A firm that rents out assembly and inspection equipment needs a hollow rotary indexing table, driven from the side. Its customers build turning fixtures on the table for a few weeks at a time. It goes out without a motor: the customer bolts on a 750 W servo and leads cables and air lines up through the centre. The customer's controller, at 5 to 24 V DC, needs a home signal once a turn.

Units come back knocked and dirty, often after loads nobody planned. The firm's own fitters must be able to renew seals and bearings with hand tools, and one person must be able to lift a unit onto the bench.

The maker is a precision machine shop. It has no gear grinder and can spend €20,000 on special tooling.

| Need | Target or limit |
|---|---|
| Volume | 500 a year |
| Works cost | €2,000 |
| Ratio and input speed | 15:1, 3,000 rpm |
| Table torque from the servo's 2.4 N m | 30 N m |
| Torque limit of the gearing, at the table | 430 N m |
| Payload, balanced about the axis | 150 kg |
| Static limits | 13,500 N down or sideways; 1,420 N m tilt |
| Total play at the table | 2 arcmin |
| Clear bore | at least 35 mm |
| Size without motor and lead | 200 wide, 330 long, 155 mm high |
| Mass without motor | at most 20 kg |
| Protection | IP54 |
| Bench | four M12 on a 150 mm square |
| Fixtures | eight M8 on a 104 mm circle |
| Cable guide, below the fixture's face | flange 60 x 6 mm, four M4 on 52 mm |
| Servo | 80 mm frame, 70 mm pilot, four M5 on 90 mm; shaft 19 mm, 35 or 40 long |

---

**Only 6 N m to lose**

The servo gives 2.4 N m, which 15:1 makes 36 N m. The table must deliver 30, so everything between may eat 6. I estimate 4 N m for seals and bearings, which leaves the gears about 94 percent efficiency. That rules out a worm, the simplest way round the corner: at about 85 percent it would deliver 27 N m.

A bevel pair can do it, but not alone. A ten-tooth pinion wants about module 4.5 at 143 N m, a third of the table's limit, and its module falls only with the cube root of the torque. At 15:1 it would carry 29 N m at module 2.6, against a wheel 390 mm across. So I add a planetary stage in line with the servo.

The split follows from the box. With 5:1 in the bevels, the pinion needs module 3.8 and the wheel is 190 mm across, which leaves no room for walls within 200 mm. With all 15:1 in the planetaries and 1:1 bevels, the pinion is as big as the wheel, and the main bearing stacked above it breaks the height limit. With 3:1 in the bevels, 10 and 30 teeth, the wheel is 135 mm. The planetary stage then gives 5:1 from an 18-tooth sun, three 27-tooth planets and a 72-tooth ring.

At the limit the pinion carries 430/3 = 143 N m and the input 29 N m. The wheel's mean radius is 59 mm, so the tooth force is 430/0.059 = 7.3 kN. I estimate 470 MPa at the bevel roots, still to be tested. Wheel, pinion, sun and planets are case-hardened 16MnCr5.

**Holding 1,420 N m of tilt**

Two ball bearings on the spindle, 75 mm apart, would see 1,420/0.0755 = 19 kN from tilt alone. A 50 mm bore bearing at the lower end stands about 16 kN. So one crossed roller bearing, 80 x 165 x 22 mm, takes everything. At 13.5 kN sideways with full tilt its equivalent load is 13.5 + 2 x 1,420/124 = 36.4 kN, against 72 kN static. With 13.5 kN down as well, the safety falls from 2.0 to 1.7. I choose the type with screw holes in both rings, so there are no clamp rings to make. A 6010 in the bottom cover steadies the spindle's tail; it floats axially, so the main bearing alone sets the height.

The inner ring needs all ten of its M5. Flange screws on a 90 mm circle would cover two of the holes, and tilt in the worst direction would then pull 8.6 kN on an M5 preloaded to about 9.5. Scatter in tightening can use up that tenth. So the flange's eight M6 stand on 82 mm, and with ten M5 the pull is 1,420/(5 x 0.0485) = 5.9 kN. In the flange's own joint it is 1,420/(4 x 0.041) = 8.7 kN, against about 13.4 in an M6 at the same stress. The M6 threads lie over the edge of the bearing's journal, so they are blind.

The wheel hangs teeth down close under the main bearing. At 135 mm it passes the bearing's 138 mm ledge, so spindle, bearing and wheel lift out upwards as one. The spindle's bore is 42 mm from end to end.

**A housing that one person can lift**

The body is an octagon, 180 mm across flats, on a square foot. A square body would cover the bench bolts. The slanted faces leave 16 mm from bolt centre to wall, enough for an M12 head, and the straight ones give flats for reducer and sensor. It holds about 1.28 litres of metal: 3.5 kg in aluminium or 9.2 kg in iron, and iron would take the table past 20 kg. At 500 a year I mill it from billet. A casting would save chips, but every working face would still need cutting. Porosity would also matter, because only 1.5 mm separates the reducer's pilot bore from the bearing ledge.

**The reducer as a cartridge**

The pinion's own shaft runs in two opposed taper bearings, 32008 and 32908, since spiral teeth push it both ways. Their big ends face outward, which widens their base. The barrel round them is steel: with a 40 K rise, an aluminium seat would outgrow the 68 mm cup by 0.03 mm and lose its 0.025 mm grip. A ground spacer behind the rear cone sets the preload.

The carrier sits on the pinion's end with a boss, an M10 screw and three 6 mm pins. The pins see 143/(3 x 0.014) = 3.4 kN each, or 120 MPa. The ring gear is a separate piece, so a broach can pull right through it. Ten M3 hold ring gear and rear ring to the barrel. At the front seam they must hold the motor's reaction too, 143 N m in all. Friction gives about 10 x 3.2 kN x 0.12 x 40.5 mm = 155 N m, and two 3 mm dowels back it up: alone they would see 143/(2 x 0.0405) = 1.8 kN each, or 250 MPa, which hardened pins stand.

A jaw coupling for a 19 mm shaft is about 75 mm long, which would bring the table to about 340 mm, past the 330 allowed. Instead the hub that carries the sun has a slit 33 mm socket, and a two-piece collar squeezes it. The socket ends 42 mm under the motor face, so both shaft lengths fit. The user reaches the collar's screws through two plugged holes in the adapter.

**Play without a gear grinder**

Apart from the ring gear's, all flanks must be finished before hardening and polished after, and the seats are then ground from them. Such teeth need some backlash. At the table, 0.02 mm in the bevels gives 0.02/67.5 = 1.0 arcmin. In the planetary meshes 0.03 mm gives 0.03/22.5/3 = 1.5, and 0.006 mm in the needles gives 0.3. That is 2.8 arcmin, and distortion in hardening may add one or two. Sending six gears a table out for grinding would cure most of it, but I expect that to take too much of €2,000. The ring gear, which a quench would warp, runs as tempered 42CrMo4.

Two shims do the fitting. One under the reducer flange sets the pinion's depth, and a ground one under the main bearing sets the backlash.

**Dirt, knocks and the hire depot**

Lip seals close the three turning gaps, at 130, 48 and 28 mm, and O-rings close five joints. The flange's skirt is the top seal's track, so a worn track is renewed with the flange. Its four M4 threads for the cable guide run through to the spindle's head, so longer screws jack the flange off. Two empty threads do the same for the bottom cover.

A slotted optical sensor sits on a bent bracket above the reducer, and a flat flag in the flange's rim passes through it. The sensor's top lies 1 mm below the fixture's plane. It is still the most exposed thing on the table, so it changes with two screws and an unplugged lead. Spare threads let the bracket move to either side.

Assembly starts with the reducer on the bench: planets on the carrier, pinion and bearings in the barrel, then carrier, ring gear and input end. The reducer goes on the housing. The spindle with bearing and wheel is lowered onto its shim, and backlash is read before the top seal hides the screws. Flange, grease, cover, collar, adapter and sensor follow.

**Against the brief**

- Ratio: met, 5 x 3. Running at 3,000 rpm: to be tested, for heat in the grease.
- Table torque: 36 x 0.95 - 4 = 30 N m, with no margin; to be tested.
- 430 N m: the joints hold by calculation; the teeth are to be tested. By friction alone the wheel's twelve M6 hold 12 x 13.4 x 0.12 x 34.5 = 666 N m and the flange's eight 527. The reducer's four hold 322 against 143, and the collar 2 x 13.4 x 0.12 x 19 = 61 against 29.
- Payload: met; 150 kg is 1.5 kN, a ninth of the static limit. Turning, it loads the main bearing with 0.67 x 1.5 = 1 kN, against 51 kN dynamic.
- Static limits: to be tested. The main bearing's safety is 1.7. Of the screws that hold the tilt, the flange's are the tightest, with a pull of 8.7 kN against a preload of about 13.4.
- Play: missed, about 3 arcmin against 2, and up to 5 where hardening has moved the teeth. Approaching from one side keeps the play out of the stopping position, but a push can still turn the stopped table through it. A question for the buyer: will that do, or may the works cost rise for six gears ground outside to less backlash?
- Bore: met, 42 mm against 35.
- Size: met, 180 x 296 x 138 mm, and 197 x 305 mm with the flag's swing, against 200 x 330 x 155. Missed with the sensor moved to a side: at least 98.5 + 116.5 = 215 mm wide. The buyer must allow that, or the side threads go.
- Mass: about 16 kg; to be weighed.
- IP54: to be tested. The threads for the bearing's screws run through the spindle's head and are closed only by threadlocker.
- Service with hand tools: met for the three lip seals, which lie open once flange, cover, or adapter and collar are unscrewed. Missed for the bearings: the taper cones and both ball bearings are pressed on and the tapers' cups pressed in, and new taper bearings or a new main bearing may ask for a spacer or shim ground to size. So the depot gets a set: screw pullers for the cones and ball bearings and, from inside, for the cups, sleeves to press new ones home, and spacers and shims ready ground in steps of 0.01 mm. The nearest size is then at most 0.005 mm off, a quarter of the taper bearings' 0.02 mm preload and as close as the shop itself grinds the shim. How many sizes the set must hold is to be worked out from the width tolerances of new bearings.
- Bench, fixture, cable guide and servo sizes: met, with 13 mm holes on 150 mm, eight M8 on 104, a recess 62 x 7 with four M4 on 52, and a 70 mm pilot with four M5 on 90 and a 19 mm socket.
- Home signal: met, once a turn, from a 5 to 24 V sensor.
- Cost, tooling and shop hours at 500 a year: not costed. Billet and bar stock, the bearing with its own screw holes and the unground flanks serve the cost; the ring gear's broach is the main special tool.

The gears can be driven backward and there is no brake, so a load that can turn the table needs a servo with one.

The model that follows doesn't have gears with less backlash. Its release waits for the tests and costing still open above, and for the buyer's answers on play and on the sensor's side places; the depot's set can follow, before the first table is hired out.

design.py (build123d, millimetres) builds the pieces and their assembly, and ends with product, the parts list, where each made piece names the folder of its shop programs. Its other words: bodies: what moves as one, the first standing still; joins: how the copies of a body hold; joints: a tree, each at 0 in the pose drawn; couples: gears, screws, belts and cables; cables: drawn only; order: each copy with the way it comes from, and how far; show: about six seconds of the product at work; stands: false if it is held, hung or bolted down; mounted: what a wall, door or bench holds; planet: wheels on a carrier; carries: the load of its use; yearly: how many are made in a year; spec: the ratings, loads, sizes and flows of such a product; tools: tool points with their payload; tolerances: datums, sizes and fits that matter, by piece. Part 1 of 2:

FILE: design.py
"""Heavy-load right-angle hollow rotary table, size 180, 15:1, for a 750 W servo."""

from collections import namedtuple
from functools import cache
from math import acos, asin, atan, atan2, cos, degrees, dist, hypot, log, pi, radians, sin, tan

from build123d import *


# Heights (_Z) count from the floor, stations (_Y) from the table axis toward the motor.

# ---- Screws and fits
PITCH = {3: 0.5, 4: 0.7, 5: 0.8, 6: 1.0, 8: 1.25, 10: 1.5}
CLEARANCE = {3: 3.4, 4: 4.5, 5: 5.5, 6: 6.6, 8: 9, 10: 11}
CAP_HEAD = {3: (5.5, 2.5), 4: (7, 3), 5: (8.5, 4), 6: (10, 5), 8: (13, 6), 10: (16, 8)}  # ISO 4762: head, key
Tap = namedtuple("Tap", "size thread drilled")  # depths of the thread and of the core hole
SLIP = 0.04  # off a spigot
CLOSE = 0.01  # off a ground register that centres gears
TIGHT = 0.015  # on a bearing journal, m5
CUP_FIT = 0.025  # off the seat of a taper cup, N6
SEAT_PLAY = 0.02  # on the main bearing's seat, H7
MAIN_JOURNAL_FIT = "h5"  # the main bearing comes preloaded, and its inner ring must not be stretched
PRESS = 0.03  # off the hole of a pin
EDGE = 0.5
LEAD_IN = (0.5, 1.5)  # across and along, where a seal's case or a bearing enters
CORD_LEAD_IN = (1.5, 2.6)  # where a 2 mm O-ring enters
SHIM = 0.5  # under the reducer; 0.4, 0.5, 0.6, 0.3 with 0.4, or 0.8 is picked for the pinion's depth

# ---- Bearings and seals: bore, outside, width
Ring = namedtuple("Ring", "bore outside width")
# Crossed rollers CRBF 8022 AD: two one-piece rings, preloaded by their maker, each with ten counterbored holes for M5.
# C 51 kN, C0 72 kN: a static safety of 2 at 13.5 kN with 1420 N m; over 20,000 h at 200 rpm with 150 kg 200 mm off centre
MAIN_BEARING = Ring(80, 165, 22)
INNER_RACE, OUTER_RACE = 114, 134  # the rings' shoulders
INNER_CIRCLE, OUTER_CIRCLE, RACE_HOLES, RACE_SINK, RACE_SINK_DEPTH = 97, 148, 10, 9.5, 5.5
LOWER_BEARING = Ring(50, 80, 16)  # 6010
FRONT_BEARING, FRONT_CUP, FRONT_ROOM = Ring(40, 68, 19), 14.5, 4  # taper rollers 32008, and the room for its cage
REAR_BEARING, REAR_CUP, REAR_ROOM = Ring(40, 62, 15), 12, 3  # taper rollers 32908
INPUT_BEARING = Ring(25, 47, 12)  # 6005
NEEDLE_CAGE = Ring(10, 13, 16)  # K 10x13x16 on an h5 pin in a G6 bore
NEEDLE_PLAY = 0.006  # the needles' grade is picked for it
THRUST_WASHER = Ring(10, 24, 1)  # AS 1024
TOP_SEAL = Ring(130, 165, 13)
LOWER_SEAL, LOWER_LEAD_IN = Ring(48, 65, 8), (1.75, 3.5)  # the shaft's end to DIN 3760
INPUT_SEAL = Ring(28, 42, 7)
SEAL_RIBS = 18
CORD, CORD_GROOVE, CORD_DEPTH = 2, 2.65, 1.5  # O-rings, squeezed 25 %
THIN_CORD, THIN_GROOVE, THIN_DEPTH = 1, 1.3, 0.75  # on short spigots, squeezed 25 %
STRETCH = 0.02  # every O-ring grips the floor of its groove
Circlip = namedtuple("Circlip", "seat groove width thick band")
SPINDLE_CLIP = Circlip(50, 47, 2.15, 2, 5)  # DIN 471
HUB_CLIP = Circlip(25, 23.9, 1.3, 1.2, 3)  # DIN 471
BORE_CLIP = Circlip(47, 49.5, 1.85, 1.75, 4.4)  # DIN 472

# ---- Housing
WIDTH, TOP_Z = 180, 126
FACE_Y = WIDTH / 2
FOOT_Z, FOOT_CORNER = 35, 15
FOOT_HOLE, FOOT_PITCH = 13, 150  # for M12
RELIEF_WIDTH, RELIEF_DEPTH = 86, 1  # leaves a pad under each corner
PAD_WIDTH, PAD_Z, PAD_BLEND = 90, 94, 11
AXIS_Z = 50
CAVITY, LEDGE_Z, OUTER_TAP = 138, 89.5, Tap(5, 14, 16)
WHEEL_SHIM, WHEEL_SHIM_PLAY = 1, 1  # under the main bearing; ground within 0.005 to the size that gives the backlash
MAIN_BEARING_Z = LEDGE_Z + WHEEL_SHIM
MAIN_BEARING_TOP_Z = MAIN_BEARING_Z + MAIN_BEARING.width
TOP_SEAL_Z = TOP_Z - TOP_SEAL.width
PINION_HOLE, PILOT, PILOT_DEPTH = 58, 76, 16
REDUCER_CIRCLE, REDUCER_TAP = 100, Tap(6, 12, 14)
LOCATOR, LOCATOR_LENGTH, LOCATOR_DEPTH, LOCATOR_CIRCLE, LOCATOR_ANGLE = 5, 12, 7, 91, 32  # the reducer's dowel
BRACKET_PITCH, BRACKET_Z, BRACKET_TAP = 20, 115, Tap(3, 5.4, 6.3)

# ---- Bottom cover
COVER, COVER_RECESS = 172, 172.4
COVER_Z, COVER_SEAT_Z, COVER_SPIGOT_Z, COVER_GROOVE_Z = 1.5, 6.5, 16, 10.3
COVER_BOSS, COVER_THROAT, COVER_SHOULDER = 92, 58, 73
COVER_CIRCLE, COVER_SCREWS, COVER_TAP, COVER_SINK = 158, 6, Tap(5, 12.5, 15), 11.2
JACK_FIRST = 30  # two empty threads take cover screws to press the cover out
LOWER_BEARING_Z, LOWER_TRACK_Z, LOWER_SEAL_TOP_Z = 18, 14, 14
FLOAT = 0.5  # under the lower bearing: the main bearing alone sets the spindle's height
LOWER_BEARING_TOP_Z = LOWER_BEARING_Z + LOWER_BEARING.width

# ---- Table flange
TABLE, TABLE_Z, BORE = TOP_SEAL.bore, 138, 42
RECESS, RECESS_DEPTH = 62, 7
RECESS_CIRCLE, RECESS_HOLES, RECESS_SCREW = 52, 4, 4
FIXTURE_CIRCLE, FIXTURE_TAP = 104, Tap(8, 11.5, 13.5)
FLANGE_CIRCLE, FLANGE_SCREWS, FLANGE_SINK, FLANGE_SINK_DEPTH = 82, 8, 14, 10.5  # inside the inner ring's screws
FLANGE_TAP = Tap(6, 8, 9)  # blind, thread-milled on a flat floor, which leaves 1 mm over the main bearing
SKIRT_Z, SKIRT_LEAD_IN = TOP_SEAL_Z, (2, 3.5)  # the skirt reaches down round the spindle's head, and is the seal's track
STAGGER = 180 / FLANGE_SCREWS
NOTCH_WIDTH, NOTCH_Y, NOTCH_Z, NOTCH_CORNER = 20, 55, 130, 3
FLAG_PITCH, FLAG_SCREW_Y, FLAG_TAP = 10, 60, Tap(3, 6, 7.5)

# ---- Spindle
HEAD, HEAD_THICK, HEAD_GROOVE_Z, TUBE = INNER_RACE, 10, 116.5, 56
SPINDLE_FACE_Z = MAIN_BEARING_TOP_Z + HEAD_THICK
DOWEL, DOWEL_LENGTH, DOWEL_DEPTH = 6, 20, 11  # how deep each is pressed into the spindle
FLANGE_DOWEL_CIRCLE = 70  # the flange's dowels stand midway between its counterbores
JOURNAL_Z, JOURNAL_RELIEF = 103, 79.6  # the main journal begins above the wheel's dowels, which swell the wall round them
WHEEL_BORE, WHEEL_SEAT_Z = 58, 89
WHEEL_CIRCLE, WHEEL_SCREWS, WHEEL_TAP = 69, 12, Tap(6, 11.5, 14)

# ---- Spiral bevel pair 3:1, spherical involutes on a logarithmic spiral
BEVEL_MODULE, BEVEL_FACE, BEVEL_BACKLASH = 4.5, 18, 0.02
SPIRAL_ANGLE, PRESSURE_ANGLE = radians(35), radians(20)
TIP_RELIEF = 0.01
Bevel = namedtuple("Bevel", "teeth mate addendum working_dedendum thickness hand crown")  # in modules; crown: mm off each flank at toe and heel
PINION = Bevel(10, 30, 1.05, 0.4, 1.92, 1, 0.02)
WHEEL = Bevel(PINION.mate, PINION.teeth, PINION.working_dedendum, PINION.addendum, pi - PINION.thickness, -1, 0)
HEEL = BEVEL_MODULE * hypot(PINION.teeth, WHEEL.teeth) / 2  # cone distances
TOE, MID_FACE = HEEL - BEVEL_FACE, HEEL - BEVEL_FACE / 2
WHEEL_FIRST_GAP = 90
WHEEL_OUTSIDE, WHEEL_RIM, WHEEL_RECESS, WHEEL_WEB_Z = 135, 128, 96, 73
PINION_TOE_Y, PINION_BACK_Y, PINION_NECK, NECK_RADIUS = 50.5, 69.5, 37, 1
END_SCREW, END_SINK, END_SEAT_Y = 10, 17, 63

# ---- The pinion's shaft carries both taper bearings; the carrier is dowelled and screwed to its end
SHOULDER, SHOULDER_Y, FRONT_BEARING_Y = 47, 72, 74
RIB_Y = FRONT_BEARING_Y + FRONT_BEARING.width
REAR_BEARING_Y = RIB_Y + FRONT_ROOM + REAR_ROOM
FRONT_JOURNAL, REAR_JOURNAL = FRONT_BEARING.bore + TIGHT, REAR_BEARING.bore + 0.01  # m5, and k5 where the cone is drawn up to its preload
SPACER_Y, SPACER_WIDTH = REAR_BEARING_Y + REAR_BEARING.width, 1.5  # ground to the width that gives 0.02 of preload
CARRIER_Y = SPACER_Y + SPACER_WIDTH
BOSS, BOSS_LENGTH, DRIVE_CIRCLE = 16, 6, 28
DRIVE_PIN_LENGTH, DRIVE_GRIP = 30, 5  # each is tight only at its tip, between the journals, and a push fit under the rear cone

# ---- Planetary stage 5:1
MODULE, SUN_TEETH, PLANET_TEETH, PLANETS = 1, 18, 27, 3
RING_TEETH = SUN_TEETH + 2 * PLANET_TEETH
PLANET_ORBIT = MODULE * (SUN_TEETH + PLANET_TEETH) / 2
THINNING = 0.015  # of each tooth; the planets are gauged over pins, and picked to suit sun and ring
RING_TIPS, RING_ROOTS = MODULE * (RING_TEETH - 1.6), MODULE * (RING_TEETH + 2.5)
PLANET_WIDTH, PLANET_BORE = NEEDLE_CAGE.width - 0.2, NEEDLE_CAGE.outside + NEEDLE_PLAY

# ---- Carrier and its plate
CAGE, CAGE_BORE, CHEEK, PLATE_THICK, POST_BORE, WINDOW_WIDTH = 66, 24, 7, 8, 36, 31
WINDOW_Y, WINDOW_LENGTH = CARRIER_Y + CHEEK, NEEDLE_CAGE.width + 2 * THRUST_WASHER.width
PLATE_Y = WINDOW_Y + WINDOW_LENGTH
POST_CIRCLE, POST_SPREAD, POST_TAP, PLATE_SINK, PLATE_SINK_DEPTH = 54, 23, Tap(5, 11, 13), 9, 5
PIN, PIN_LENGTH, PIN_Y = NEEDLE_CAGE.bore, 32, CARRIER_Y + 0.5
PIN_POSITION = 0.03  # the zone of each planet's pin, from the boss
TEETH_Y, TEETH_END_Y = WINDOW_Y + THRUST_WASHER.width, PLATE_Y - THRUST_WASHER.width

# ---- Reducer barrel and ring gear, which part at the foot of the step
BARREL_Y, BARREL_NECK_Y, SEAM_Y, BARREL_STEP_Y, BARREL_END_Y = FACE_Y + SHIM, 100, 118.5, 121, 146
BARREL, BARREL_NECK, NECK_FOOT, BARREL_CORNER = 88, 86, 0.7, 8
FLANGE_BEVEL, FLANGE_BEVEL_FROM = 1, 14  # it runs out beside the neck
NOSE_Y, PILOT_GROOVE_Y = 77, 84.5
FRONT_RIB, REAR_RIB, CAGE_ROOM = 61, 57, 70
REGISTER, REGISTER_GAP = 75, 0.3  # at both ends of the ring gear, wider than its roots: the broach goes right through
RING_CIRCLE, RING_SCREWS, RING_FIRST, RING_TAP = 81, 10, 30, Tap(3, 6, 7.5)
RING_DOWEL, RING_DOWEL_LENGTH = 3, 10

# ---- Input hub, with the sun cut on its end, and collar
SUN_Y, SUN_WIDTH, SUN_NECK = TEETH_Y - 0.5, 17, 15.4
HUB_Y, INPUT_BEARING_Y = 154, 157.5
HUB_SHOULDER_Y = INPUT_BEARING_Y + INPUT_BEARING.width
COLLAR_Y, HUB_END_Y, HUB_END = 184, 197, 24
HUB_CLAMP, LIP_WIDTH, LIP_PLAY = 23, 1, 0.2  # the collar lies in a groove, behind a lip that keeps it on while it is slack
MOTOR_SHAFT, MOTOR_SHAFT_Y = 19, 164  # 80 mm servo, shaft 19 x 35 or 19 x 40
SLIT, SLIT_DEPTH = 0.8, 17
COLLAR, COLLAR_GAP = 47, 1.2
COLLAR_SCREW, COLLAR_SCREW_X, COLLAR_SINK, COLLAR_SEAT = 6, 17, 10.6, 7
COLLAR_SEAT_X = COLLAR_SCREW_X + COLLAR_SINK / 2  # the seats run out through the rim
COLLAR_MID_Y = (COLLAR_Y + HUB_END_Y) / 2

# ---- Rear ring and motor adapter
RING_END_Y, RING_NECK = 159, 69
CAGE_ROOM_Y, INPUT_SHOULDER = PLATE_Y + PLATE_THICK + 1, 40
ADAPTER_Y, MOTOR_FACE_Y, ADAPTER, ADAPTER_CORNER = 175, 206, 82, 7
ADAPTER_SPIGOT, ADAPTER_SPIGOT_Y, ADAPTER_FLOOR, ADAPTER_ROOM = 51, 178, 5, 66  # it passes over the collar
ADAPTER_CIRCLE, ADAPTER_FIRST, ADAPTER_TAP = 58, 30, Tap(4, 9, 11)
MOTOR_PILOT, MOTOR_PILOT_DEPTH, MOTOR_CIRCLE, MOTOR_TAP = 70, 5, 90, Tap(5, 12, 15)  # 80 mm servo flange
PRY_CIRCLE, PRY_NOTCH, PRY_DEPTH = 71, 7, 8
SCALLOP_CIRCLE, SCALLOP_WIDTH, SCALLOP_ANGLE, SCALLOP_SPAN, SCALLOP_DEPTH = 70, 9, 225, 28, 8
PLUG_HOLE, PLUG_CAP, PLUG_STEM, PLUG_GRIP = 15, 18, 5, 0.4

# ---- Home sensor, bracket and flag
SENSOR_THICK, SENSOR_LENGTH, SENSOR_HEIGHT, SENSOR_SLOT, SENSOR_THROAT = 7, 25, 13.5, 5, 9
LAMP = (1.5, 3, 3)  # the window of its indicator
EAR_SPAN, EAR_WIDTH, EAR_THICK, EAR_PITCH, EAR_Y = 26, 6.4, 3.5, 19, 106
BRACKET_SHEET, BRACKET_BEND, BRACKET_WIDTH, BRACKET_REACH, BRACKET_CORNER = 2, 2, 30, 21, 2
CLINCH_HOLE, CLINCH_BODY, CLINCH_HEIGHT, CLINCH_SHANK = 4.2, 6.3, 1.5, 0.9  # self-clinching nuts M3
BRACKET_FOOT_Z, SHELF_Z = 110, 123.5
SENSOR_Y = 91.5
FLAG_SHEET, FLAG_WIDTH, FLAG_TIP_Y, FLAG_BASE = 2.5, 6, 98.5, (18, 8)
LEAD, LEAD_Z = 2.8, 130
LEAD_PLUG_AT, LEAD_PLUG = (-98, 118, 0), (12, 20, 7)

UP, DOWN = (Align.CENTER, Align.CENTER, Align.MIN), (Align.CENTER, Align.CENTER, Align.MAX)


# ---------------------------------------------------------------- features


def section(corners, origin=0):
    """Half section of a round piece as (diameter, height) points. A corner's third value is its chamfer, even or (across, along)."""
    points = []
    for k, (d, z, *chamfer_size) in enumerate(corners):
        if not chamfer_size:
            points.append((d, z - origin))
            continue
        across, along = chamfer_size[0] if isinstance(chamfer_size[0], tuple) else chamfer_size * 2
        for other in (corners[k - 1], corners[(k + 1) % len(corners)]):
            share = (across if other[1] == z else along) / dist((d / 2, z), (other[0] / 2, other[1]))
            points.append((d + (other[0] - d) * share, z + (other[1] - z) * share - origin))
    return points


def half_face(points):
    with BuildSketch(Plane.XZ) as sketch:
        with BuildLine():
            Polyline([(d / 2, z) for d, z in points], close=True)
        make_face()
    return sketch.sketch


def cut_square(size, corner):
    with BuildSketch() as sketch:
        Rectangle(size, size)
        chamfer(sketch.vertices(), corner)
    return sketch.sketch


def circle_of(diameter, count, first=0):
    """Hole centres on a pitch circle."""
    return [(diameter / 2 * cos(a), diameter / 2 * sin(a)) for a in (radians(first + 360 * k / count) for k in range(count))]


def pair(pitch, y=0):
    return [(-pitch / 2, y), (pitch / 2, y)]


def holes(face, centres, diameter, depth, mouth=0):
    """Holes into a face of the piece that is being built, with a 90 degree mouth."""
    with Locations(face), Locations(*centres):
        Cylinder(diameter / 2, depth, align=DOWN, mode=Mode.SUBTRACT)
        if mouth:
            Cone(diameter / 2, diameter / 2 + mouth, mouth, align=DOWN, mode=Mode.SUBTRACT)


def tapped(face, centres, tap, mouth=0):
    holes(face, centres, tap.size, tap.thread, mouth)
    holes(face, centres, core(tap.size), tap.drilled)


def rims(builder, diameter):
    return builder.edges().filter_by(GeomType.CIRCLE).filter_by(lambda edge: abs(2 * edge.radius - diameter) < 0.001)


def dowel_holes(face, centres, diameter, depth):
    """Reamed, with the drilled hole running on."""
    holes(face, centres, diameter, depth, mouth=0.3)
    holes(face, centres, round(diameter) - 0.1, depth + 1)


def mirrored(points):
    """Hole centres as they lie when the piece is turned over about X."""
    return [(x, -y) for x, y in points]


def core(size):
    return round(size - PITCH[size] + 0.01, 1)


def top(z):
    return Plane.XY.offset(z)


def underside(z):
    return Plane((0, 0, z), x_dir=(1, 0, 0), z_dir=(0, 0, -1))


def side(angle, z):
    """A flat of the housing, at that angle from the reducer's; y is up."""
    return Plane(Rot(0, 0, angle) * Plane((0, FACE_Y, z), x_dir=(-1, 0, 0), z_dir=(0, 1, 0)).location)


FOOT_HOLES = [(x, y) for x, _ in pair(FOOT_PITCH) for y, _ in pair(FOOT_PITCH)]
OUTER_HOLES, INNER_HOLES = circle_of(OUTER_CIRCLE, RACE_HOLES), circle_of(INNER_CIRCLE, RACE_HOLES)
COVER_HOLES, JACK_HOLES = circle_of(COVER_CIRCLE, COVER_SCREWS), circle_of(COVER_CIRCLE, 2, JACK_FIRST)
REDUCER_HOLES = circle_of(REDUCER_CIRCLE, 4, 45)
LOCATOR_HOLES = circle_of(LOCATOR_CIRCLE, 1, LOCATOR_ANGLE)
BRACKET_HOLES, BRACKET_SIDES = pair(BRACKET_PITCH), (0, 90, -90)
FLANGE_HOLES = circle_of(FLANGE_CIRCLE, FLANGE_SCREWS)
FIXTURE_HOLES = circle_of(FIXTURE_CIRCLE, FLANGE_SCREWS, STAGGER)
RECESS_CENTRES = circle_of(RECESS_CIRCLE, RECESS_HOLES)
FLAG_HOLES = pair(FLAG_PITCH, FLAG_SCREW_Y)
WHEEL_HOLES = circle_of(WHEEL_CIRCLE, WHEEL_SCREWS, 180 / WHEEL_SCREWS)
FLANGE_DOWELS, WHEEL_DOWELS = circle_of(FLANGE_DOWEL_CIRCLE, 2, STAGGER), circle_of(WHEEL_CIRCLE, 2, 90)
RING_HOLES = circle_of(RING_CIRCLE, RING_SCREWS, RING_FIRST)
RING_DOWEL_HOLES = circle_of(RING_CIRCLE, 2, RING_FIRST + 180 / RING_SCREWS)
PIN_HOLES = circle_of(2 * PLANET_ORBIT, PLANETS)
PLANET_ANGLES = [360 * k / PLANETS for k in range(PLANETS)]
DRIVE_HOLES = circle_of(DRIVE_CIRCLE, PLANETS, 180 / PLANETS)
POST_HOLES = [centre for way in (-1, 1) for centre in circle_of(POST_CIRCLE, PLANETS, 180 / PLANETS + way * POST_SPREAD / 2)]
ADAPTER_HOLES = circle_of(ADAPTER_CIRCLE, 4, ADAPTER_FIRST)
PRY_CENTRES = circle_of(PRY_CIRCLE, 4, ADAPTER_FIRST)
MOTOR_HOLES = circle_of(MOTOR_CIRCLE, 4, 45)


# ---------------------------------------------------------------- teeth


def spur_outline(teeth, root, tip, thickness):
    """Involute teeth between two diameters, the first on +x."""
    base = MODULE * teeth / 2 * cos(PRESSURE_ANGLE)
    start = max(base, root / 2)

    def half_angle(radius):
        pressure = acos(min(base / radius, 1))
        return thickness / (MODULE * teeth) + tan(PRESSURE_ANGLE) - PRESSURE_ANGLE - tan(pressure) + pressure

    def at(radius, angle):
        return Vector(radius * cos(angle), radius * sin(angle))

    radii = [start + (tip / 2 - start) * (k / 5) ** 1.5 for k in range(6)]
    step, foot = 2 * pi / teeth, half_angle(start)
    tooth = [Edge.make_spline([at(r, way * half_angle(r)) for r in radii]) for way in (-1, 1)]
    tooth.append(Edge.make_three_point_arc(*(at(tip / 2, way * half_angle(tip / 2)) for way in (-1, 0, 1))))
    if start > root / 2:  # radial flanks under the base circle run into a full round root
        round_at = root / 2 / (1 - sin(step / 2 - foot)) * cos(step / 2 - foot)
        if round_at < start:
            tooth += [Edge.make_line(at(round_at, way * foot), at(start, way * foot)) for way in (-1, 1)]
            start = round_at
    tooth.append(Edge.make_three_point_arc(at(start, foot), at(root / 2, step / 2), at(start, step - foot)))
    return Face(Wire([edge.rotate(Axis.Z, degrees(step * k)) for k in range(teeth) for edge in tooth]))


def ring_opening():
    return spur_outline(RING_TEETH, RING_TIPS, RING_ROOTS, MODULE * pi / 2 + THINNING)


def pitch_cone(gear):
    return atan2(gear.teeth, gear.mate)


def cone_above(gear, modules):
    """Half angle of the cone that lies so many modules above the pitch cone."""
    return pitch_cone(gear) + modules * BEVEL_MODULE / HEEL


def on_cone(distance, polar):
    """Diameter, and height above the apex."""
    return 2 * distance * sin(polar), distance * cos(polar)


def gap_half_angle(gear, polar):
    base = asin(sin(pitch_cone(gear)) * cos(atan(tan(PRESSURE_ANGLE) / cos(SPIRAL_ANGLE))))
    involute = lambda cone: acos(cos(cone) / cos(base)) / sin(base) - acos(tan(base) / tan(cone))
    up = max(polar - pitch_cone(gear), 0) * HEEL / (gear.addendum * BEVEL_MODULE)
    eased = (BEVEL_BACKLASH / 2 + 2 * TIP_RELIEF * up**2) / BEVEL_MODULE
    return (pi - gear.thickness + eased) / gear.teeth + involute(polar) - involute(pitch_cone(gear))


def gap_flank(gear, count, over=0):
    """(polar, azimuth) from the foot of the working flank to the tip, or so many modules over it."""
    foot, tip = cone_above(gear, -gear.working_dedendum), cone_above(gear, gear.addendum + over)
    return [(polar, gap_half_angle(gear, polar)) for polar in (foot + (tip - foot) * k / (count - 1) for k in range(count))]


def gap_root(gear, count):
    """(polar, azimuth) round the root from flank to flank: a full round, seen along the tooth."""
    foot, nudge = cone_above(gear, -gear.working_dedendum), 1e-4
    half_width = lambda polar: gap_half_angle(gear, polar) * sin(polar) * cos(SPIRAL_ANGLE)
    slope = atan((half_width(foot + nudge) - half_width(foot)) / nudge)
    radius = half_width(foot) / cos(slope)
    turns = [(pi / 2 - slope) * (2 * k / (count - 1) - 1) for k in range(count)]
    rounded = [(foot + radius * (sin(slope) - cos(t)), radius * sin(t)) for t in turns]
    return [(polar, across / sin(polar) / cos(SPIRAL_ANGLE)) for polar, across in rounded]


def gap_point(gear, distance, polar, azimuth):
    crowning = gear.crown * (2 * (distance - MID_FACE) / BEVEL_FACE) ** 2 / ((pi - gear.thickness) / gear.teeth * distance * sin(pitch_cone(gear)))
    turn = azimuth * (1 + crowning) + gear.hand * tan(SPIRAL_ANGLE) * log(distance / MID_FACE) / sin(pitch_cone(gear))
    return Vector(sin(polar) * cos(turn), sin(polar) * sin(turn), cos(polar)) * distance


def gap_section(gear, distance):
    """One tooth gap on the plane square to the pitch cone, at that distance from the apex."""
    normal = gap_point(gear, distance, pitch_cone(gear), 0).normalized()

    def on_plane(polar, azimuth):
        point = normal * distance
        for _ in range(8):
            point = gap_point(gear, point.length, polar, azimuth)
            point *= distance / point.dot(normal)
        return point

    flank = gap_flank(gear, 11, over=0.2)
    left, right = ([on_plane(polar, way * azimuth) for polar, azimuth in flank] for way in (-1, 1))
    peak = on_plane(cone_above(gear, gear.addendum + 0.7), 0)
    root = [on_plane(*point) for point in gap_root(gear, 9)]
    return Face(Wire([Edge.make_spline(root), Edge.make_spline(right), Edge.make_line(right[-1], peak), Edge.make_line(peak, left[-1]), Edge.make_spline(left[::-1])]))


def tooth_gap(gear):
    first, last = TOE - 4, HEEL + 2.2
    with BuildPart() as gap:
        loft([gap_section(gear, first + (last - first) * k / 8) for k in range(9)])
    return gap.part


# ---------------------------------------------------------------- housing and cover


def body_outline(with_pad):
    with BuildSketch() as sketch:
        RegularPolygon(WIDTH / 2, 8, major_radius=False, rotation=22.5)
        if with_pad:
            Rectangle(PAD_WIDTH, FACE_Y, align=(Align.CENTER, Align.MIN))
            fillet([v for v in sketch.vertices() if abs(abs(v.X) - PAD_WIDTH / 2) < 0.01 and v.Y < FACE_Y - 1], PAD_BLEND)
    return sketch.sketch


def housing_bores():
    """One bore takes the main bearing and, above it, the top seal."""
    seat = MAIN_BEARING.outside + SEAT_PLAY
    return section([
        (0, 0), (COVER_RECESS, 0), (COVER_RECESS, COVER_SEAT_Z), (CAVITY, COVER_SEAT_Z, CORD_LEAD_IN), (CAVITY, LEDGE_Z, 0.3), (seat, LEDGE_Z),
        (seat, TOP_Z, 0.8), (seat + 4, TOP_Z), (seat + 4, TOP_Z + 1), (0, TOP_Z + 1)])


@cache
def make_housing():
    with BuildPart() as housing:
        extrude(body_outline(with_pad=False), TOP_Z)
        chamfer(housing.edges().group_by(Axis.Z)[-1], EDGE)
        extrude(body_outline(with_pad=True), PAD_Z)
        extrude(cut_square(WIDTH, FOOT_CORNER), FOOT_Z)
        with BuildSketch():
            Rectangle(WIDTH, RELIEF_WIDTH)
            Rectangle(RELIEF_WIDTH, WIDTH)
        extrude(amount=RELIEF_DEPTH, mode=Mode.SUBTRACT)
        revolve(half_face(housing_bores()), Axis.Z, mode=Mode.SUBTRACT)
        holes(top(FOOT_Z), FOOT_HOLES, FOOT_HOLE, FOOT_Z)
        tapped(top(LEDGE_Z), OUTER_HOLES, OUTER_TAP)
        tapped(underside(COVER_SEAT_Z), COVER_HOLES, COVER_TAP)
        pad = side(0, AXIS_Z)
        holes(pad, [(0, 0)], PINION_HOLE, FACE_Y / 2)
        holes(pad, [(0, 0)], PILOT, PILOT_DEPTH)
        with Locations(pad):
            Cone(PILOT / 2, PILOT / 2 + CORD_LEAD_IN[0], CORD_LEAD_IN[1], align=DOWN, mode=Mode.SUBTRACT)
        tapped(pad, REDUCER_HOLES, REDUCER_TAP)
        dowel_holes(pad, LOCATOR_HOLES, LOCATOR - PRESS, LOCATOR_DEPTH)
        for angle in BRACKET_SIDES:
            tapped(side(angle, BRACKET_Z), BRACKET_HOLES, BRACKET_TAP, mouth=0.2)
    return housing.part


@cache
def make_wheel_shim():
    """It sets the height of bearing, spindle and wheel. These lift out as one, so that it is changed with nothing pulled off."""
    with BuildPart() as shim:
        Cylinder((MAIN_BEARING.outside - WHEEL_SHIM_PLAY) / 2, WHEEL_SHIM, align=UP)
        holes(top(WHEEL_SHIM), [(0, 0)], CAVITY + WHEEL_SHIM_PLAY, WHEEL_SHIM)
        holes(top(WHEEL_SHIM), OUTER_HOLES, CLEARANCE[OUTER_TAP.size], WHEEL_SHIM)
    return shim.part


def cord_groove(diameter, floor, start, width=CORD_GROOVE):
    return [(diameter, start), (floor, start), (floor, start + width), (diameter, start + width)]


def cover_section():
    spigot, seal_z, floor = CAVITY - SLIP, LOWER_SEAL_TOP_Z, LOWER_BEARING_Z - FLOAT
    return section([
        (LOWER_SEAL.outside, COVER_Z, LEAD_IN), (COVER, COVER_Z, EDGE), (COVER, COVER_SEAT_Z, EDGE), (spigot, COVER_SEAT_Z),
        *cord_groove(spigot, CAVITY - 2 * CORD_DEPTH, COVER_GROOVE_Z), (spigot, COVER_SPIGOT_Z, EDGE), (COVER_BOSS, COVER_SPIGOT_Z),
        (COVER_BOSS, LOWER_BEARING_TOP_Z, 1), (LOWER_BEARING.outside, LOWER_BEARING_TOP_Z, 0.8), (LOWER_BEARING.outside, floor),
        (COVER_SHOULDER, floor), (COVER_SHOULDER, seal_z + 1.5), (COVER_THROAT, seal_z + 1.5), (COVER_THROAT, seal_z),
        (LOWER_SEAL.outside, seal_z)], COVER_Z)


@cache
def make_bottom_cover():
    hole = CLEARANCE[COVER_TAP.size]
    with BuildPart() as cover:
        revolve(half_face(cover_section()), Axis.Z)
        holes(underside(0), COVER_HOLES, hole, COVER_SEAT_Z - COVER_Z, mouth=(COVER_SINK - hole) / 2)
        holes(underside(0), JACK_HOLES, COVER_TAP.size, COVER_SEAT_Z - COVER_Z)
    return cover.part


# ---------------------------------------------------------------- table, spindle and bevel pair


def flange_section():
    floor = TABLE_Z - RECESS_DEPTH
    return section([
        (HEAD, SKIRT_Z, CORD_LEAD_IN), (TABLE, SKIRT_Z, SKIRT_LEAD_IN), (TABLE, TABLE_Z, EDGE), (RECESS, TABLE_Z, EDGE), (RECESS, floor),
        (BORE, floor, EDGE), (BORE, SPINDLE_FACE_Z, 0.3), (HEAD, SPINDLE_FACE_Z)], SKIRT_Z)


@cache
def make_table_flange():
    """It lies on the whole of the spindle's head, ground face on ground face."""
    height, seat, notch_floor = (z - SKIRT_Z for z in (TABLE_Z, SPINDLE_FACE_Z, NOTCH_Z))
    with BuildPart() as flange:
        revolve(half_face(flange_section()), Axis.Z)
        with BuildSketch(top(notch_floor)):
            with Locations((0, NOTCH_Y)):
                RectangleRounded(NOTCH_WIDTH, NOTCH_WIDTH, NOTCH_CORNER, align=(Align.CENTER, Align.MIN))
        extrude(amount=height, mode=Mode.SUBTRACT)
        holes(top(height), FLANGE_HOLES, CLEARANCE[FLANGE_TAP.size], height)
        holes(top(height), FLANGE_HOLES, FLANGE_SINK, FLANGE_SINK_DEPTH, mouth=0.4)
        tapped(top(height), FIXTURE_HOLES, FIXTURE_TAP, mouth=0.4)
        holes(top(height - RECESS_DEPTH), RECESS_CENTRES, RECESS_SCREW, height, mouth=0.3)
        tapped(top(notch_floor), FLAG_HOLES, FLAG_TAP)
        dowel_holes(underside(seat), mirrored(FLANGE_DOWELS), DOWEL + 0.02, DOWEL_LENGTH - DOWEL_DEPTH + 1)
    return flange.part


def spindle_section():
    journal, seat, head = LOWER_BEARING.bore + TIGHT, MAIN_BEARING.bore, HEAD - CLOSE
    groove_z, spigot_z = LOWER_BEARING_Z - SPINDLE_CLIP.width, WHEEL_WEB_Z - 1
    return section([
        (BORE, COVER_Z, 0.3), (LOWER_SEAL.bore, COVER_Z, LOWER_LEAD_IN), (LOWER_SEAL.bore, LOWER_TRACK_Z - 1), (journal, LOWER_TRACK_Z),
        (journal, groove_z), (SPINDLE_CLIP.groove, groove_z), (SPINDLE_CLIP.groove, LOWER_BEARING_Z), (journal, LOWER_BEARING_Z),
        (journal, LOWER_BEARING_TOP_Z), (TUBE, LOWER_BEARING_TOP_Z, 0.3), (TUBE, spigot_z - 1), (WHEEL_BORE - CLOSE, spigot_z),
        (WHEEL_BORE - CLOSE, WHEEL_SEAT_Z), (JOURNAL_RELIEF, WHEEL_SEAT_Z, LEAD_IN), (JOURNAL_RELIEF, JOURNAL_Z - 1), (seat, JOURNAL_Z),
        (seat, MAIN_BEARING_TOP_Z), (head, MAIN_BEARING_TOP_Z, EDGE),
        *cord_groove(head, HEAD - 2 * CORD_DEPTH, HEAD_GROOVE_Z), (head, SPINDLE_FACE_Z, 0.8), (BORE, SPINDLE_FACE_Z, 0.3)], COVER_Z)


@cache
def make_spindle():
    face, wheel_seat = top(SPINDLE_FACE_Z - COVER_Z), underside(WHEEL_SEAT_Z - COVER_Z)
    with BuildPart() as spindle:
        revolve(half_face(spindle_section()), Axis.Z)
        tapped(face, FLANGE_HOLES, FLANGE_TAP)
        holes(face, INNER_HOLES, OUTER_TAP.size, HEAD_THICK)
        tapped(wheel_seat, WHEEL_HOLES, WHEEL_TAP)
        dowel_holes(face, FLANGE_DOWELS, DOWEL - PRESS, DOWEL_DEPTH)
        dowel_holes(wheel_seat, WHEEL_DOWELS, DOWEL - PRESS, DOWEL_DEPTH)
    return spindle.part


def wheel_section():
    """The origin is the apex of the cones."""
    tips, back, web = cone_above(WHEEL, WHEEL.addendum), WHEEL_SEAT_Z - AXIS_Z, WHEEL_WEB_Z - AXIS_Z
    heel_z = on_cone(HEEL, pitch_cone(WHEEL))[1]
    back_cone_z = heel_z + (WHEEL_OUTSIDE - WHEEL_RIM) / 2 * tan(pitch_cone(WHEEL))
    return section([
        (WHEEL_BORE, web, EDGE), (WHEEL_RECESS, web), on_cone(TOE, tips), (WHEEL_OUTSIDE, WHEEL_OUTSIDE / 2 / tan(tips)),
        (WHEEL_OUTSIDE, heel_z), (WHEEL_RIM, back_cone_z - 2), (WHEEL_RIM, back, 0.3), (WHEEL_BORE, back, 0.8)])


@cache
def make_bevel_wheel():
    back, web = top(WHEEL_SEAT_Z - AXIS_Z), WHEEL_SEAT_Z - WHEEL_WEB_Z
    gap = tooth_gap(WHEEL)
    with BuildPart() as wheel:
        revolve(half_face(wheel_section()), Axis.Z)
        with PolarLocations(0, WHEEL.teeth, WHEEL_FIRST_GAP):
            add(gap, mode=Mode.SUBTRACT)
        holes(back, WHEEL_HOLES, CLEARANCE[WHEEL_TAP.size], web)
        holes(back, WHEEL_DOWELS, DOWEL + 0.02, web)
    return wheel.part


def pinion_section():
    """The origin is the apex of the cones."""
    tips, hole, relief = cone_above(PINION, PINION.addendum), CLEARANCE[END_SCREW], REAR_BEARING.bore - 0.5
    socket_y = CARRIER_Y - BOSS_LENGTH - 0.5
    return section([
        (END_SINK, PINION_TOE_Y, EDGE), (2 * PINION_TOE_Y * tan(tips), PINION_TOE_Y), on_cone(HEEL, tips), (PINION_NECK, PINION_BACK_Y),
        (PINION_NECK, SHOULDER_Y), (SHOULDER, SHOULDER_Y), (SHOULDER, FRONT_BEARING_Y), (FRONT_JOURNAL, FRONT_BEARING_Y), (FRONT_JOURNAL, RIB_Y),
        (relief, RIB_Y + 1), (relief, REAR_BEARING_Y - 2), (REAR_JOURNAL, REAR_BEARING_Y - 1), (REAR_JOURNAL, CARRIER_Y, (0.4, 1)),
        (BOSS, CARRIER_Y, 0.8), (BOSS, socket_y), (hole, socket_y), (hole, END_SEAT_Y), (END_SINK, END_SEAT_Y)])


@cache
def make_bevel_pinion():
    gap = tooth_gap(PINION)
    with BuildPart() as pinion:
        revolve(half_face(pinion_section()), Axis.Z)
        fillet(rims(pinion, PINION_NECK), NECK_RADIUS)
        with PolarLocations(0, PINION.teeth):
            add(gap, mode=Mode.SUBTRACT)
        dowel_holes(top(CARRIER_Y), DRIVE_HOLES, DOWEL - PRESS, DRIVE_PIN_LENGTH - CHEEK)
        holes(top(CARRIER_Y), DRIVE_HOLES, DOWEL, DRIVE_PIN_LENGTH - CHEEK - DRIVE_GRIP)
    return pinion.part


# ---------------------------------------------------------------- planetary reducer


def register_spigot(root, tip):
    """Into the ring gear. Its O-ring lies next to the root, and leaves one unbroken land."""
    groove_y = root + EDGE if tip > root else root - EDGE - THIN_GROOVE
    groove = cord_groove(REGISTER - CLOSE, REGISTER - 2 * THIN_DEPTH, groove_y, THIN_GROOVE)
    return [(REGISTER - CLOSE, root), *groove[::1 if tip > root else -1], (REGISTER - CLOSE, tip, 0.3), (CAGE_ROOM, tip, 0.3)]


def barrel_section():
    """Turned, before the flange is squared."""
    pilot, corners = PILOT - SLIP, 2 * hypot(BARREL / 2, BARREL / 2 - BARREL_CORNER) + 1
    front, rear, room_y = FRONT_BEARING.outside - CUP_FIT, REAR_BEARING.outside - CUP_FIT, REAR_BEARING_Y + REAR_CUP + 1
    return section([
        (front, NOSE_Y, LEAD_IN), (pilot, NOSE_Y, 0.8), *cord_groove(pilot, PILOT - 2 * CORD_DEPTH, PILOT_GROOVE_Y), (pilot, BARREL_Y),
        (corners, BARREL_Y), (corners, BARREL_NECK_Y), (BARREL_NECK, BARREL_NECK_Y, NECK_FOOT), (BARREL_NECK, SEAM_Y, 0.3),
        *register_spigot(SEAM_Y, TEETH_Y - REGISTER_GAP), (CAGE_ROOM, room_y), (rear, room_y, 0.8), (rear, REAR_BEARING_Y), (REAR_RIB, REAR_BEARING_Y),
        (REAR_RIB, RIB_Y + FRONT_ROOM), (FRONT_RIB, RIB_Y + FRONT_ROOM), (FRONT_RIB, RIB_Y), (front, RIB_Y)], BARREL_Y)


@cache
def make_reducer_barrel():
    flange, seam = BARREL_NECK_Y - BARREL_Y, top(SEAM_Y - BARREL_Y)
    with BuildPart() as square:
        extrude(cut_square(BARREL, BARREL_CORNER), flange)
        chamfer(square.edges().group_by(Axis.Z)[-1], FLANGE_BEVEL)
        with BuildSketch():
            Rectangle(BARREL, 2 * FLANGE_BEVEL_FROM)
            Rectangle(2 * FLANGE_BEVEL_FROM, BARREL)
        extrude(amount=flange)
        with Locations(top(flange)), PolarLocations(0, 4), Locations(*pair(2 * FLANGE_BEVEL_FROM, BARREL / 2 + EDGE)):
            Cone(0, FLANGE_BEVEL + EDGE, FLANGE_BEVEL + EDGE, align=DOWN, mode=Mode.SUBTRACT)
    with BuildPart() as waste:
        Cylinder(BARREL, flange, align=UP)
        add(square.part, mode=Mode.SUBTRACT)
    with BuildPart() as barrel:
        revolve(half_face(barrel_section()), Axis.Z)
        add(waste.part, mode=Mode.SUBTRACT)
        holes(top(flange), REDUCER_HOLES, CLEARANCE[REDUCER_TAP.size], flange)
        dowel_holes(underside(0), mirrored(LOCATOR_HOLES), LOCATOR + 0.03, LOCATOR_LENGTH - LOCATOR_DEPTH)
        tapped(seam, RING_HOLES, RING_TAP)
        dowel_holes(seam, RING_DOWEL_HOLES, RING_DOWEL - PRESS, RING_DOWEL_LENGTH / 2)
    return barrel.part


def ring_gear_section():
    return section([
        (REGISTER, SEAM_Y, EDGE), (BARREL_NECK, SEAM_Y), (BARREL, BARREL_STEP_Y), (BARREL, BARREL_END_Y, 0.3), (REGISTER, BARREL_END_Y, EDGE),
        (REGISTER, TEETH_END_Y), (RING_TIPS, TEETH_END_Y, EDGE), (RING_TIPS, TEETH_Y, EDGE), (REGISTER, TEETH_Y)], SEAM_Y)


@cache
def make_ring_gear():
    length = BARREL_END_Y - SEAM_Y
    with BuildPart() as ring:
        revolve(half_face(ring_gear_section()), Axis.Z)
        extrude(ring_opening(), length, dir=(0, 0, 1), mode=Mode.SUBTRACT)
        holes(top(length), RING_HOLES, CLEARANCE[RING_TAP.size], length)
        dowel_holes(underside(0), mirrored(RING_DOWEL_HOLES), RING_DOWEL + 0.02, RING_DOWEL_LENGTH / 2 + 0.5)
    return ring.part


@cache
def make_reducer_shim():
    with BuildPart() as shim:
        extrude(cut_square(BARREL, BARREL_CORNER), SHIM)
        holes(top(SHIM), [(0, 0)], PILOT + 1, SHIM)
        holes(top(SHIM), REDUCER_HOLES, CLEARANCE[REDUCER_TAP.size], SHIM)
        holes(top(SHIM), LOCATOR_HOLES, CLEARANCE[LOCATOR], SHIM)
    return shim.part


def carrier_section():
    """Turned, before the wall is milled away to three posts."""
    boss_y = CARRIER_Y - BOSS_LENGTH
    return section([
        (END_SCREW, boss_y), (BOSS - CLOSE, boss_y, EDGE), (BOSS - CLOSE, CARRIER_Y), (CAGE, CARRIER_Y, EDGE), (CAGE, PLATE_Y, 0.3),
        (POST_BORE, PLATE_Y, 0.3), (POST_BORE, WINDOW_Y), (END_SCREW, WINDOW_Y)], CARRIER_Y)


def window_outline():
    with BuildSketch() as window:
        SlotCenterPoint((1.5 * PLANET_ORBIT, 0), (PLANET_ORBIT, 0), WINDOW_WIDTH)
    return window.sketch


@cache
def make_carrier():
    """Open toward the motor: washers, needles and planets drop over the standing pins, and the plate closes it."""
    with BuildPart() as carrier:
        revolve(half_face(carrier_section()), Axis.Z)
        with BuildSketch(top(CHEEK)):
            with PolarLocations(0, PLANETS):
                add(window_outline())
        extrude(amount=WINDOW_LENGTH, mode=Mode.SUBTRACT)
        holes(top(CHEEK), PIN_HOLES, PIN - PRESS, CHEEK, mouth=0.3)
        holes(top(CHEEK), DRIVE_HOLES, DOWEL, CHEEK)
        tapped(top(CHEEK + WINDOW_LENGTH), POST_HOLES, POST_TAP)
    return carrier.part


def plate_section():
    return section([(CAGE_BORE, 0, EDGE), (CAGE, 0, 0.3), (CAGE, PLATE_THICK, EDGE), (CAGE_BORE, PLATE_THICK, EDGE)])


@cache
def make_carrier_plate():
    with BuildPart() as plate:
        revolve(half_face(plate_section()), Axis.Z)
        holes(underside(0), PIN_HOLES, PIN + 0.02, PLATE_THICK, mouth=0.3)
        holes(top(PLATE_THICK), POST_HOLES, CLEARANCE[POST_TAP.size], PLATE_THICK)
        holes(top(PLATE_THICK), POST_HOLES, PLATE_SINK, PLATE_SINK_DEPTH)
    return plate.part


def spacer_section():
    """Behind the rear cone: it is changed with only the carrier off."""
    bore = REAR_BEARING.bore + 0.2
    return section([(bore, 0), (SHOULDER, 0), (SHOULDER, SPACER_WIDTH, 0.3), (bore, SPACER_WIDTH, 0.3)])


@cache
def make_preload_spacer():
    with BuildPart() as spacer:
        revolve(half_face(spacer_section()), Axis.Z)
    return spacer.part


def planet_section():
    tips, bore = MODULE * (PLANET_TEETH + 2), PLANET_BORE
    return section([(bore, 0, 0.3), (tips, 0, 0.4), (tips, PLANET_WIDTH, 0.4), (bore, PLANET_WIDTH, 0.3)])


def tooth_gaps(teeth):
    with BuildSketch() as gaps:
        Circle(MODULE * (teeth / 2 + 2))
        add(spur_outline(teeth, MODULE * (teeth - 2.5), MODULE * (teeth + 2.2), MODULE * pi / 2 - THINNING), mode=Mode.SUBTRACT)
    return gaps.sketch


@cache
def make_planet():
    with BuildPart() as planet:
        revolve(half_face(planet_section()), Axis.Z)
        extrude(tooth_gaps(PLANET_TEETH), PLANET_WIDTH, dir=(0, 0, 1), mode=Mode.SUBTRACT)
    return planet.part


def hub_section():
    tips, teeth_end, lip_y = MODULE * (SUN_TEETH + 2), SUN_Y + SUN_WIDTH, HUB_END_Y - LIP_WIDTH
    journal, groove_y = INPUT_BEARING.bore + TIGHT, INPUT_BEARING_Y - HUB_CLIP.width
    return section([
        (0, SUN_Y), (tips, SUN_Y, 0.8), (tips, teeth_end), (SUN_NECK, teeth_end), (SUN_NECK, HUB_Y), (journal, HUB_Y, 0.3),
        (journal, groove_y), (HUB_CLIP.groove, groove_y), (HUB_CLIP.groove, INPUT_BEARING_Y), (journal, INPUT_BEARING_Y), (journal, HUB_SHOULDER_Y),
        (INPUT_SEAL.bore, HUB_SHOULDER_Y, (0.4, 1.2)), (INPUT_SEAL.bore, COLLAR_Y, 0.3), (HUB_CLAMP, COLLAR_Y), (HUB_CLAMP, lip_y), (HUB_END, lip_y),
        (HUB_END, HUB_END_Y, 0.3), (MOTOR_SHAFT, HUB_END_Y, 0.8), (MOTOR_SHAFT, MOTOR_SHAFT_Y), (0, MOTOR_SHAFT_Y)], SUN_Y)


@cache
def make_input_hub():
    with BuildPart() as hub:
        revolve(half_face(hub_section()), Axis.Z)
        extrude(tooth_gaps(SUN_TEETH), SUN_WIDTH, dir=(0, 0, 1), mode=Mode.SUBTRACT)
        with BuildSketch(top(HUB_END_Y - SUN_Y)):
            Rectangle(COLLAR, SLIT)
            Rectangle(SLIT, COLLAR)
        extrude(amount=-SLIT_DEPTH, mode=Mode.SUBTRACT)
    return hub.part


COLLAR_SCREW_SEAT = Plane((0, COLLAR_SEAT, COLLAR_MID_Y - COLLAR_Y), x_dir=(1, 0, 0), z_dir=(0, 1, 0))

@cache
def make_collar_half():
    width = HUB_END_Y - COLLAR_Y
    with BuildPart() as half:
        revolve(half_face(section([(HUB_CLAMP, 0, EDGE), (COLLAR, 0, EDGE), (COLLAR, width, EDGE), (HUB_CLAMP, width)])), Axis.Z)
        holes(top(width), [(0, 0)], HUB_END + 2 * LIP_PLAY, LIP_WIDTH + LIP_PLAY)
        split(bisect_by=Plane((0, COLLAR_GAP / 2, 0), z_dir=(0, 1, 0)))
        with BuildSketch(COLLAR_SCREW_SEAT):
            with Locations(*pair(2 * COLLAR_SEAT_X)):
                SlotCenterToCenter(COLLAR_SINK, COLLAR_SINK)
        extrude(amount=COLLAR / 2, mode=Mode.SUBTRACT)
        holes(COLLAR_SCREW_SEAT, [(COLLAR_SCREW_X, 0)], CLEARANCE[COLLAR_SCREW], COLLAR_SEAT)
        holes(COLLAR_SCREW_SEAT, [(-COLLAR_SCREW_X, 0)], COLLAR_SCREW, COLLAR_SEAT)
    return half.part


def rear_ring_section():
    spigot, seat = ADAPTER_SPIGOT - SLIP, INPUT_BEARING.outside
    groove_y, seal_y = INPUT_BEARING_Y - BORE_CLIP.width, ADAPTER_SPIGOT_Y - INPUT_SEAL.width
    return section([
        *register_spigot(BARREL_END_Y, TEETH_END_Y + REGISTER_GAP)[::-1], (BARREL, BARREL_END_Y, 0.3), (BARREL, RING_END_Y, EDGE),
        (RING_NECK, RING_END_Y), (RING_NECK, ADAPTER_Y, 0.3), (spigot, ADAPTER_Y), (spigot, ADAPTER_SPIGOT_Y, EDGE),
        (INPUT_SEAL.outside, ADAPTER_SPIGOT_Y, (0.4, 1)), (INPUT_SEAL.outside, seal_y), (INPUT_SHOULDER, seal_y), (INPUT_SHOULDER, HUB_SHOULDER_Y),
        (seat, HUB_SHOULDER_Y), (seat, INPUT_BEARING_Y), (BORE_CLIP.groove, INPUT_BEARING_Y), (BORE_CLIP.groove, groove_y), (seat, groove_y),
        (seat, CAGE_ROOM_Y, EDGE), (CAGE_ROOM, CAGE_ROOM_Y)], BARREL_END_Y)


@cache
def make_rear_ring():
    thick = RING_END_Y - BARREL_END_Y
    with BuildPart() as ring:
        revolve(half_face(rear_ring_section()), Axis.Z)
        holes(top(thick), RING_HOLES, CLEARANCE[RING_TAP.size], thick)
        tapped(top(ADAPTER_Y - BARREL_END_Y), ADAPTER_HOLES, ADAPTER_TAP)
    return ring.part


# One plug low on one side and one high on the other, each in line with a collar screw once the hub is given a quarter turn.
PLUG_SEATS = [Plane((way * ADAPTER / 2, -way * COLLAR_SCREW_X, COLLAR_MID_Y - ADAPTER_Y), x_dir=(0, way, 0), z_dir=(way, 0, 0)) for way in (1, -1)]
PLUG_HOLE_DEPTH = 21


def scallop_arc():
    return Edge.make_circle(SCALLOP_CIRCLE / 2, start_angle=SCALLOP_ANGLE - SCALLOP_SPAN / 2, end_angle=SCALLOP_ANGLE + SCALLOP_SPAN / 2)


@cache
def make_motor_adapter():
    length = MOTOR_FACE_Y - ADAPTER_Y
    face = top(length)
    with BuildPart() as adapter:
        extrude(cut_square(ADAPTER, ADAPTER_CORNER), length)
        chamfer(adapter.edges().filter_by(Axis.Z, reverse=True), EDGE)
        holes(underside(0), [(0, 0)], ADAPTER_SPIGOT, length, mouth=EDGE)
        holes(face, [(0, 0)], ADAPTER_ROOM, length - ADAPTER_FLOOR)
        holes(face, [(0, 0)], MOTOR_PILOT, MOTOR_PILOT_DEPTH, mouth=EDGE)
        holes(face, PRY_CENTRES, PRY_NOTCH, PRY_DEPTH)
        with BuildSketch(face):
            SlotArc(scallop_arc(), SCALLOP_WIDTH)
        extrude(amount=-SCALLOP_DEPTH, mode=Mode.SUBTRACT)
        tapped(face, MOTOR_HOLES, MOTOR_TAP, mouth=0.4)
        holes(top(ADAPTER_FLOOR), ADAPTER_HOLES, CLEARANCE[ADAPTER_TAP.size], ADAPTER_FLOOR)
        for seat in PLUG_SEATS:
            holes(seat, [(0, 0)], PLUG_HOLE, PLUG_HOLE_DEPTH)
    return adapter.part


# ---------------------------------------------------------------- home sensor


@cache
def make_sensor_bracket():
    """The origin lies on the housing's face, midway between the two screws."""
    foot, shelf = BRACKET_FOOT_Z - BRACKET_Z, SHELF_Z - BRACKET_Z
    with BuildPart() as bracket:
        with BuildSketch(Plane.YZ) as angle:
            Polygon((0, foot), (BRACKET_SHEET, foot), (BRACKET_SHEET, shelf - BRACKET_SHEET), (BRACKET_REACH, shelf - BRACKET_SHEET), (BRACKET_REACH, shelf), (0, shelf), align=None)
            fillet(angle.vertices().sort_by_distance((0, shelf))[0], BRACKET_BEND + BRACKET_SHEET)
            fillet(angle.vertices().sort_by_distance((BRACKET_SHEET, shelf - BRACKET_SHEET))[0], BRACKET_BEND)
        extrude(amount=BRACKET_WIDTH / 2, both=True)
        fillet(bracket.edges().filter_by(Axis.Y).group_by(Axis.Z)[0] + bracket.edges().filter_by(Axis.Z).group_by(Axis.Y)[-1], BRACKET_CORNER)
        holes(Plane.XZ, BRACKET_HOLES, CLEARANCE[BRACKET_TAP.size], BRACKET_SHEET)
        holes(top(shelf), pair(EAR_PITCH, EAR_Y - FACE_Y), CLINCH_HOLE, BRACKET_SHEET)
    return bracket.part


def flag_outline():
    """The origin lies midway between the two screws."""
    with BuildSketch() as flag:
        Rectangle(*FLAG_BASE)
        Rectangle(FLAG_WIDTH, FLAG_TIP_Y - FLAG_SCREW_Y, align=(Align.CENTER, Align.MIN))
        fillet(flag.vertices(), 1.5)
        with Locations(*pair(FLAG_PITCH)):
            Circle(CLEARANCE[FLAG_TAP.size] / 2, mode=Mode.SUBTRACT)
    return flag.sketch


@cache
def make_home_flag():
    with BuildPart() as flag:
        extrude(flag_outline(), FLAG_SHEET)
    return flag.part


# ---------------------------------------------------------------- bought parts


@cache
def make_home_sensor():
    """The origin lies under the tip of the fork."""
    ear_y = EAR_Y - SENSOR_Y
    with BuildPart() as sensor:
        Box(SENSOR_THICK, SENSOR_LENGTH, SENSOR_HEIGHT, align=(Align.CENTER, Align.MIN, Align.MIN))
        with Locations((0, 0, NOTCH_Z + FLAG_SHEET / 2 - SHELF_Z)):
            Box(SENSOR_THICK, 2 * SENSOR_THROAT, SENSOR_SLOT, mode=Mode.SUBTRACT)
        with Locations((0, ear_y)):
            Box(EAR_SPAN, EAR_WIDTH, EAR_THICK, align=UP)
        holes(top(EAR_THICK), pair(EAR_PITCH, ear_y), 3.2, EAR_THICK)
        with Locations(*[(x, SENSOR_LENGTH, SENSOR_HEIGHT - LAMP[2]) for x, _ in pair(SENSOR_THICK)]):
            Box(*LAMP, align=(Align.CENTER, Align.MAX, Align.CENTER), mode=Mode.SUBTRACT)
        with Locations(Location((0, SENSOR_LENGTH, LEAD_Z - SHELF_Z), (-90, 0, 0))):
            Cone(2.6, 2, 3, align=UP)
    return sensor.part


@cache
def make_sensor_plug():
    width, length, height = LEAD_PLUG
    with BuildPart() as plug:
        Box(width, length, height, align=UP)
        with Locations((0, -length / 4, height)):
            Box(width / 3, length / 3, 1.5, align=UP)
        with Locations((0, -length / 2, height / 2)):
            Box(width - 2, length / 2, height - 2, mode=Mode.SUBTRACT)
    return plug.part


@cache
def make_access_plug():
    with BuildPart() as plug:
        with BuildSketch(Plane.XZ):
            with BuildLine():
                stem, bore = (PLUG_HOLE + PLUG_GRIP) / 2, PLUG_HOLE / 2 - 1.6
                Polyline((PLUG_CAP / 2, 0.5), (PLUG_CAP / 2, 0), (stem, 0), (stem, 1 - PLUG_STEM), (bore + 0.6, -PLUG_STEM), (bore, -PLUG_STEM), (bore, 0), (0, 0), (0, 1.4))
                TangentArc((0, 1.4), (PLUG_CAP / 2, 0.5), tangent=(1, 0))
            make_face()
        revolve(axis=Axis.Z)
    return plug.part


@cache
def make_lip_seal(size, ribs=0):
    """Type TC, with its closed face up; the lips are drawn 0.15 into the shaft, the rubber case 0.05 into its bore."""
    shaft, outside, width = size.bore, size.outside + 0.1, size.width
    lip, heel, skin = shaft - 0.3, shaft + 0.3 * (outside - shaft), 0.2 * width
    with BuildPart() as seal:
        revolve(half_face(section([
            (outside - 2 * skin, 0), (outside, 0, 0.6), (outside, width, EDGE), (heel, width), (heel - 1.5, width - 0.8), (shaft + 2, width - 0.8),
            (lip, width - 0.3), (lip, width - 0.9), (shaft + 2, width - skin - 0.6), (lip, 0.4 * width), (lip, 0.35 * width), (shaft + 2, 0.2 * width),
            (heel - 1.5, 0.2 * width), (heel - 1.5, width - skin), (outside - 2 * skin, width - skin)])), Axis.Z)
        if ribs:
            with BuildSketch(top(width)):
                Circle(outside / 2 - 4)
                Circle(heel / 2 + 0.8, mode=Mode.SUBTRACT)
                with PolarLocations((outside + shaft) / 4, ribs, 17):
                    Rectangle(outside - shaft, 2.5, mode=Mode.SUBTRACT)
            extrude(amount=-0.6, mode=Mode.SUBTRACT)
    return seal.part


@cache
def make_o_ring(bore, cord=CORD):
    with BuildPart() as ring:
        Torus((bore + cord) / 2, cord / 2)
    return ring.part


@cache
def make_clinch_nut():
    with BuildPart() as nut:
        Cylinder(CLINCH_BODY / 2, CLINCH_HEIGHT, align=UP)
        Cylinder(CLINCH_HOLE / 2, CLINCH_SHANK, align=DOWN)
        holes(top(CLINCH_HEIGHT), [(0, 0)], BRACKET_TAP.size, CLINCH_HEIGHT + CLINCH_SHANK)
    return nut.part


@cache
def make_ball_ring(size, outer):
    parting = size.bore + round((size.outside - size.bore) * 0.32)
    inside, outside = (parting + 0.1, size.outside) if outer else (size.bore, parting)
    with BuildPart() as ring:
        revolve(half_face(section([(inside, 0, EDGE), (outside, 0, EDGE), (outside, size.width, EDGE), (inside, size.width, EDGE)])), Axis.Z)
    return ring.part


@cache
def make_open_ball_ring(size, outer):
    middle, ball = (size.bore + size.outside) / 2, 0.3 * (size.outside - size.bore)
    seat, land = (size.outside, middle + 0.6 * ball) if outer else (size.bore, middle - 0.6 * ball)
    with BuildPart() as ring:
        revolve(half_face(section([(seat, 0, 0.6), (seat, size.width, 0.6), (land, size.width), (land, 0)])), Axis.Z)
        with Locations((0, 0, size.width / 2)):
            Torus(middle / 2, ball / 2 + 0.05 * outer, mode=Mode.SUBTRACT if outer else Mode.ADD)
    return ring.part
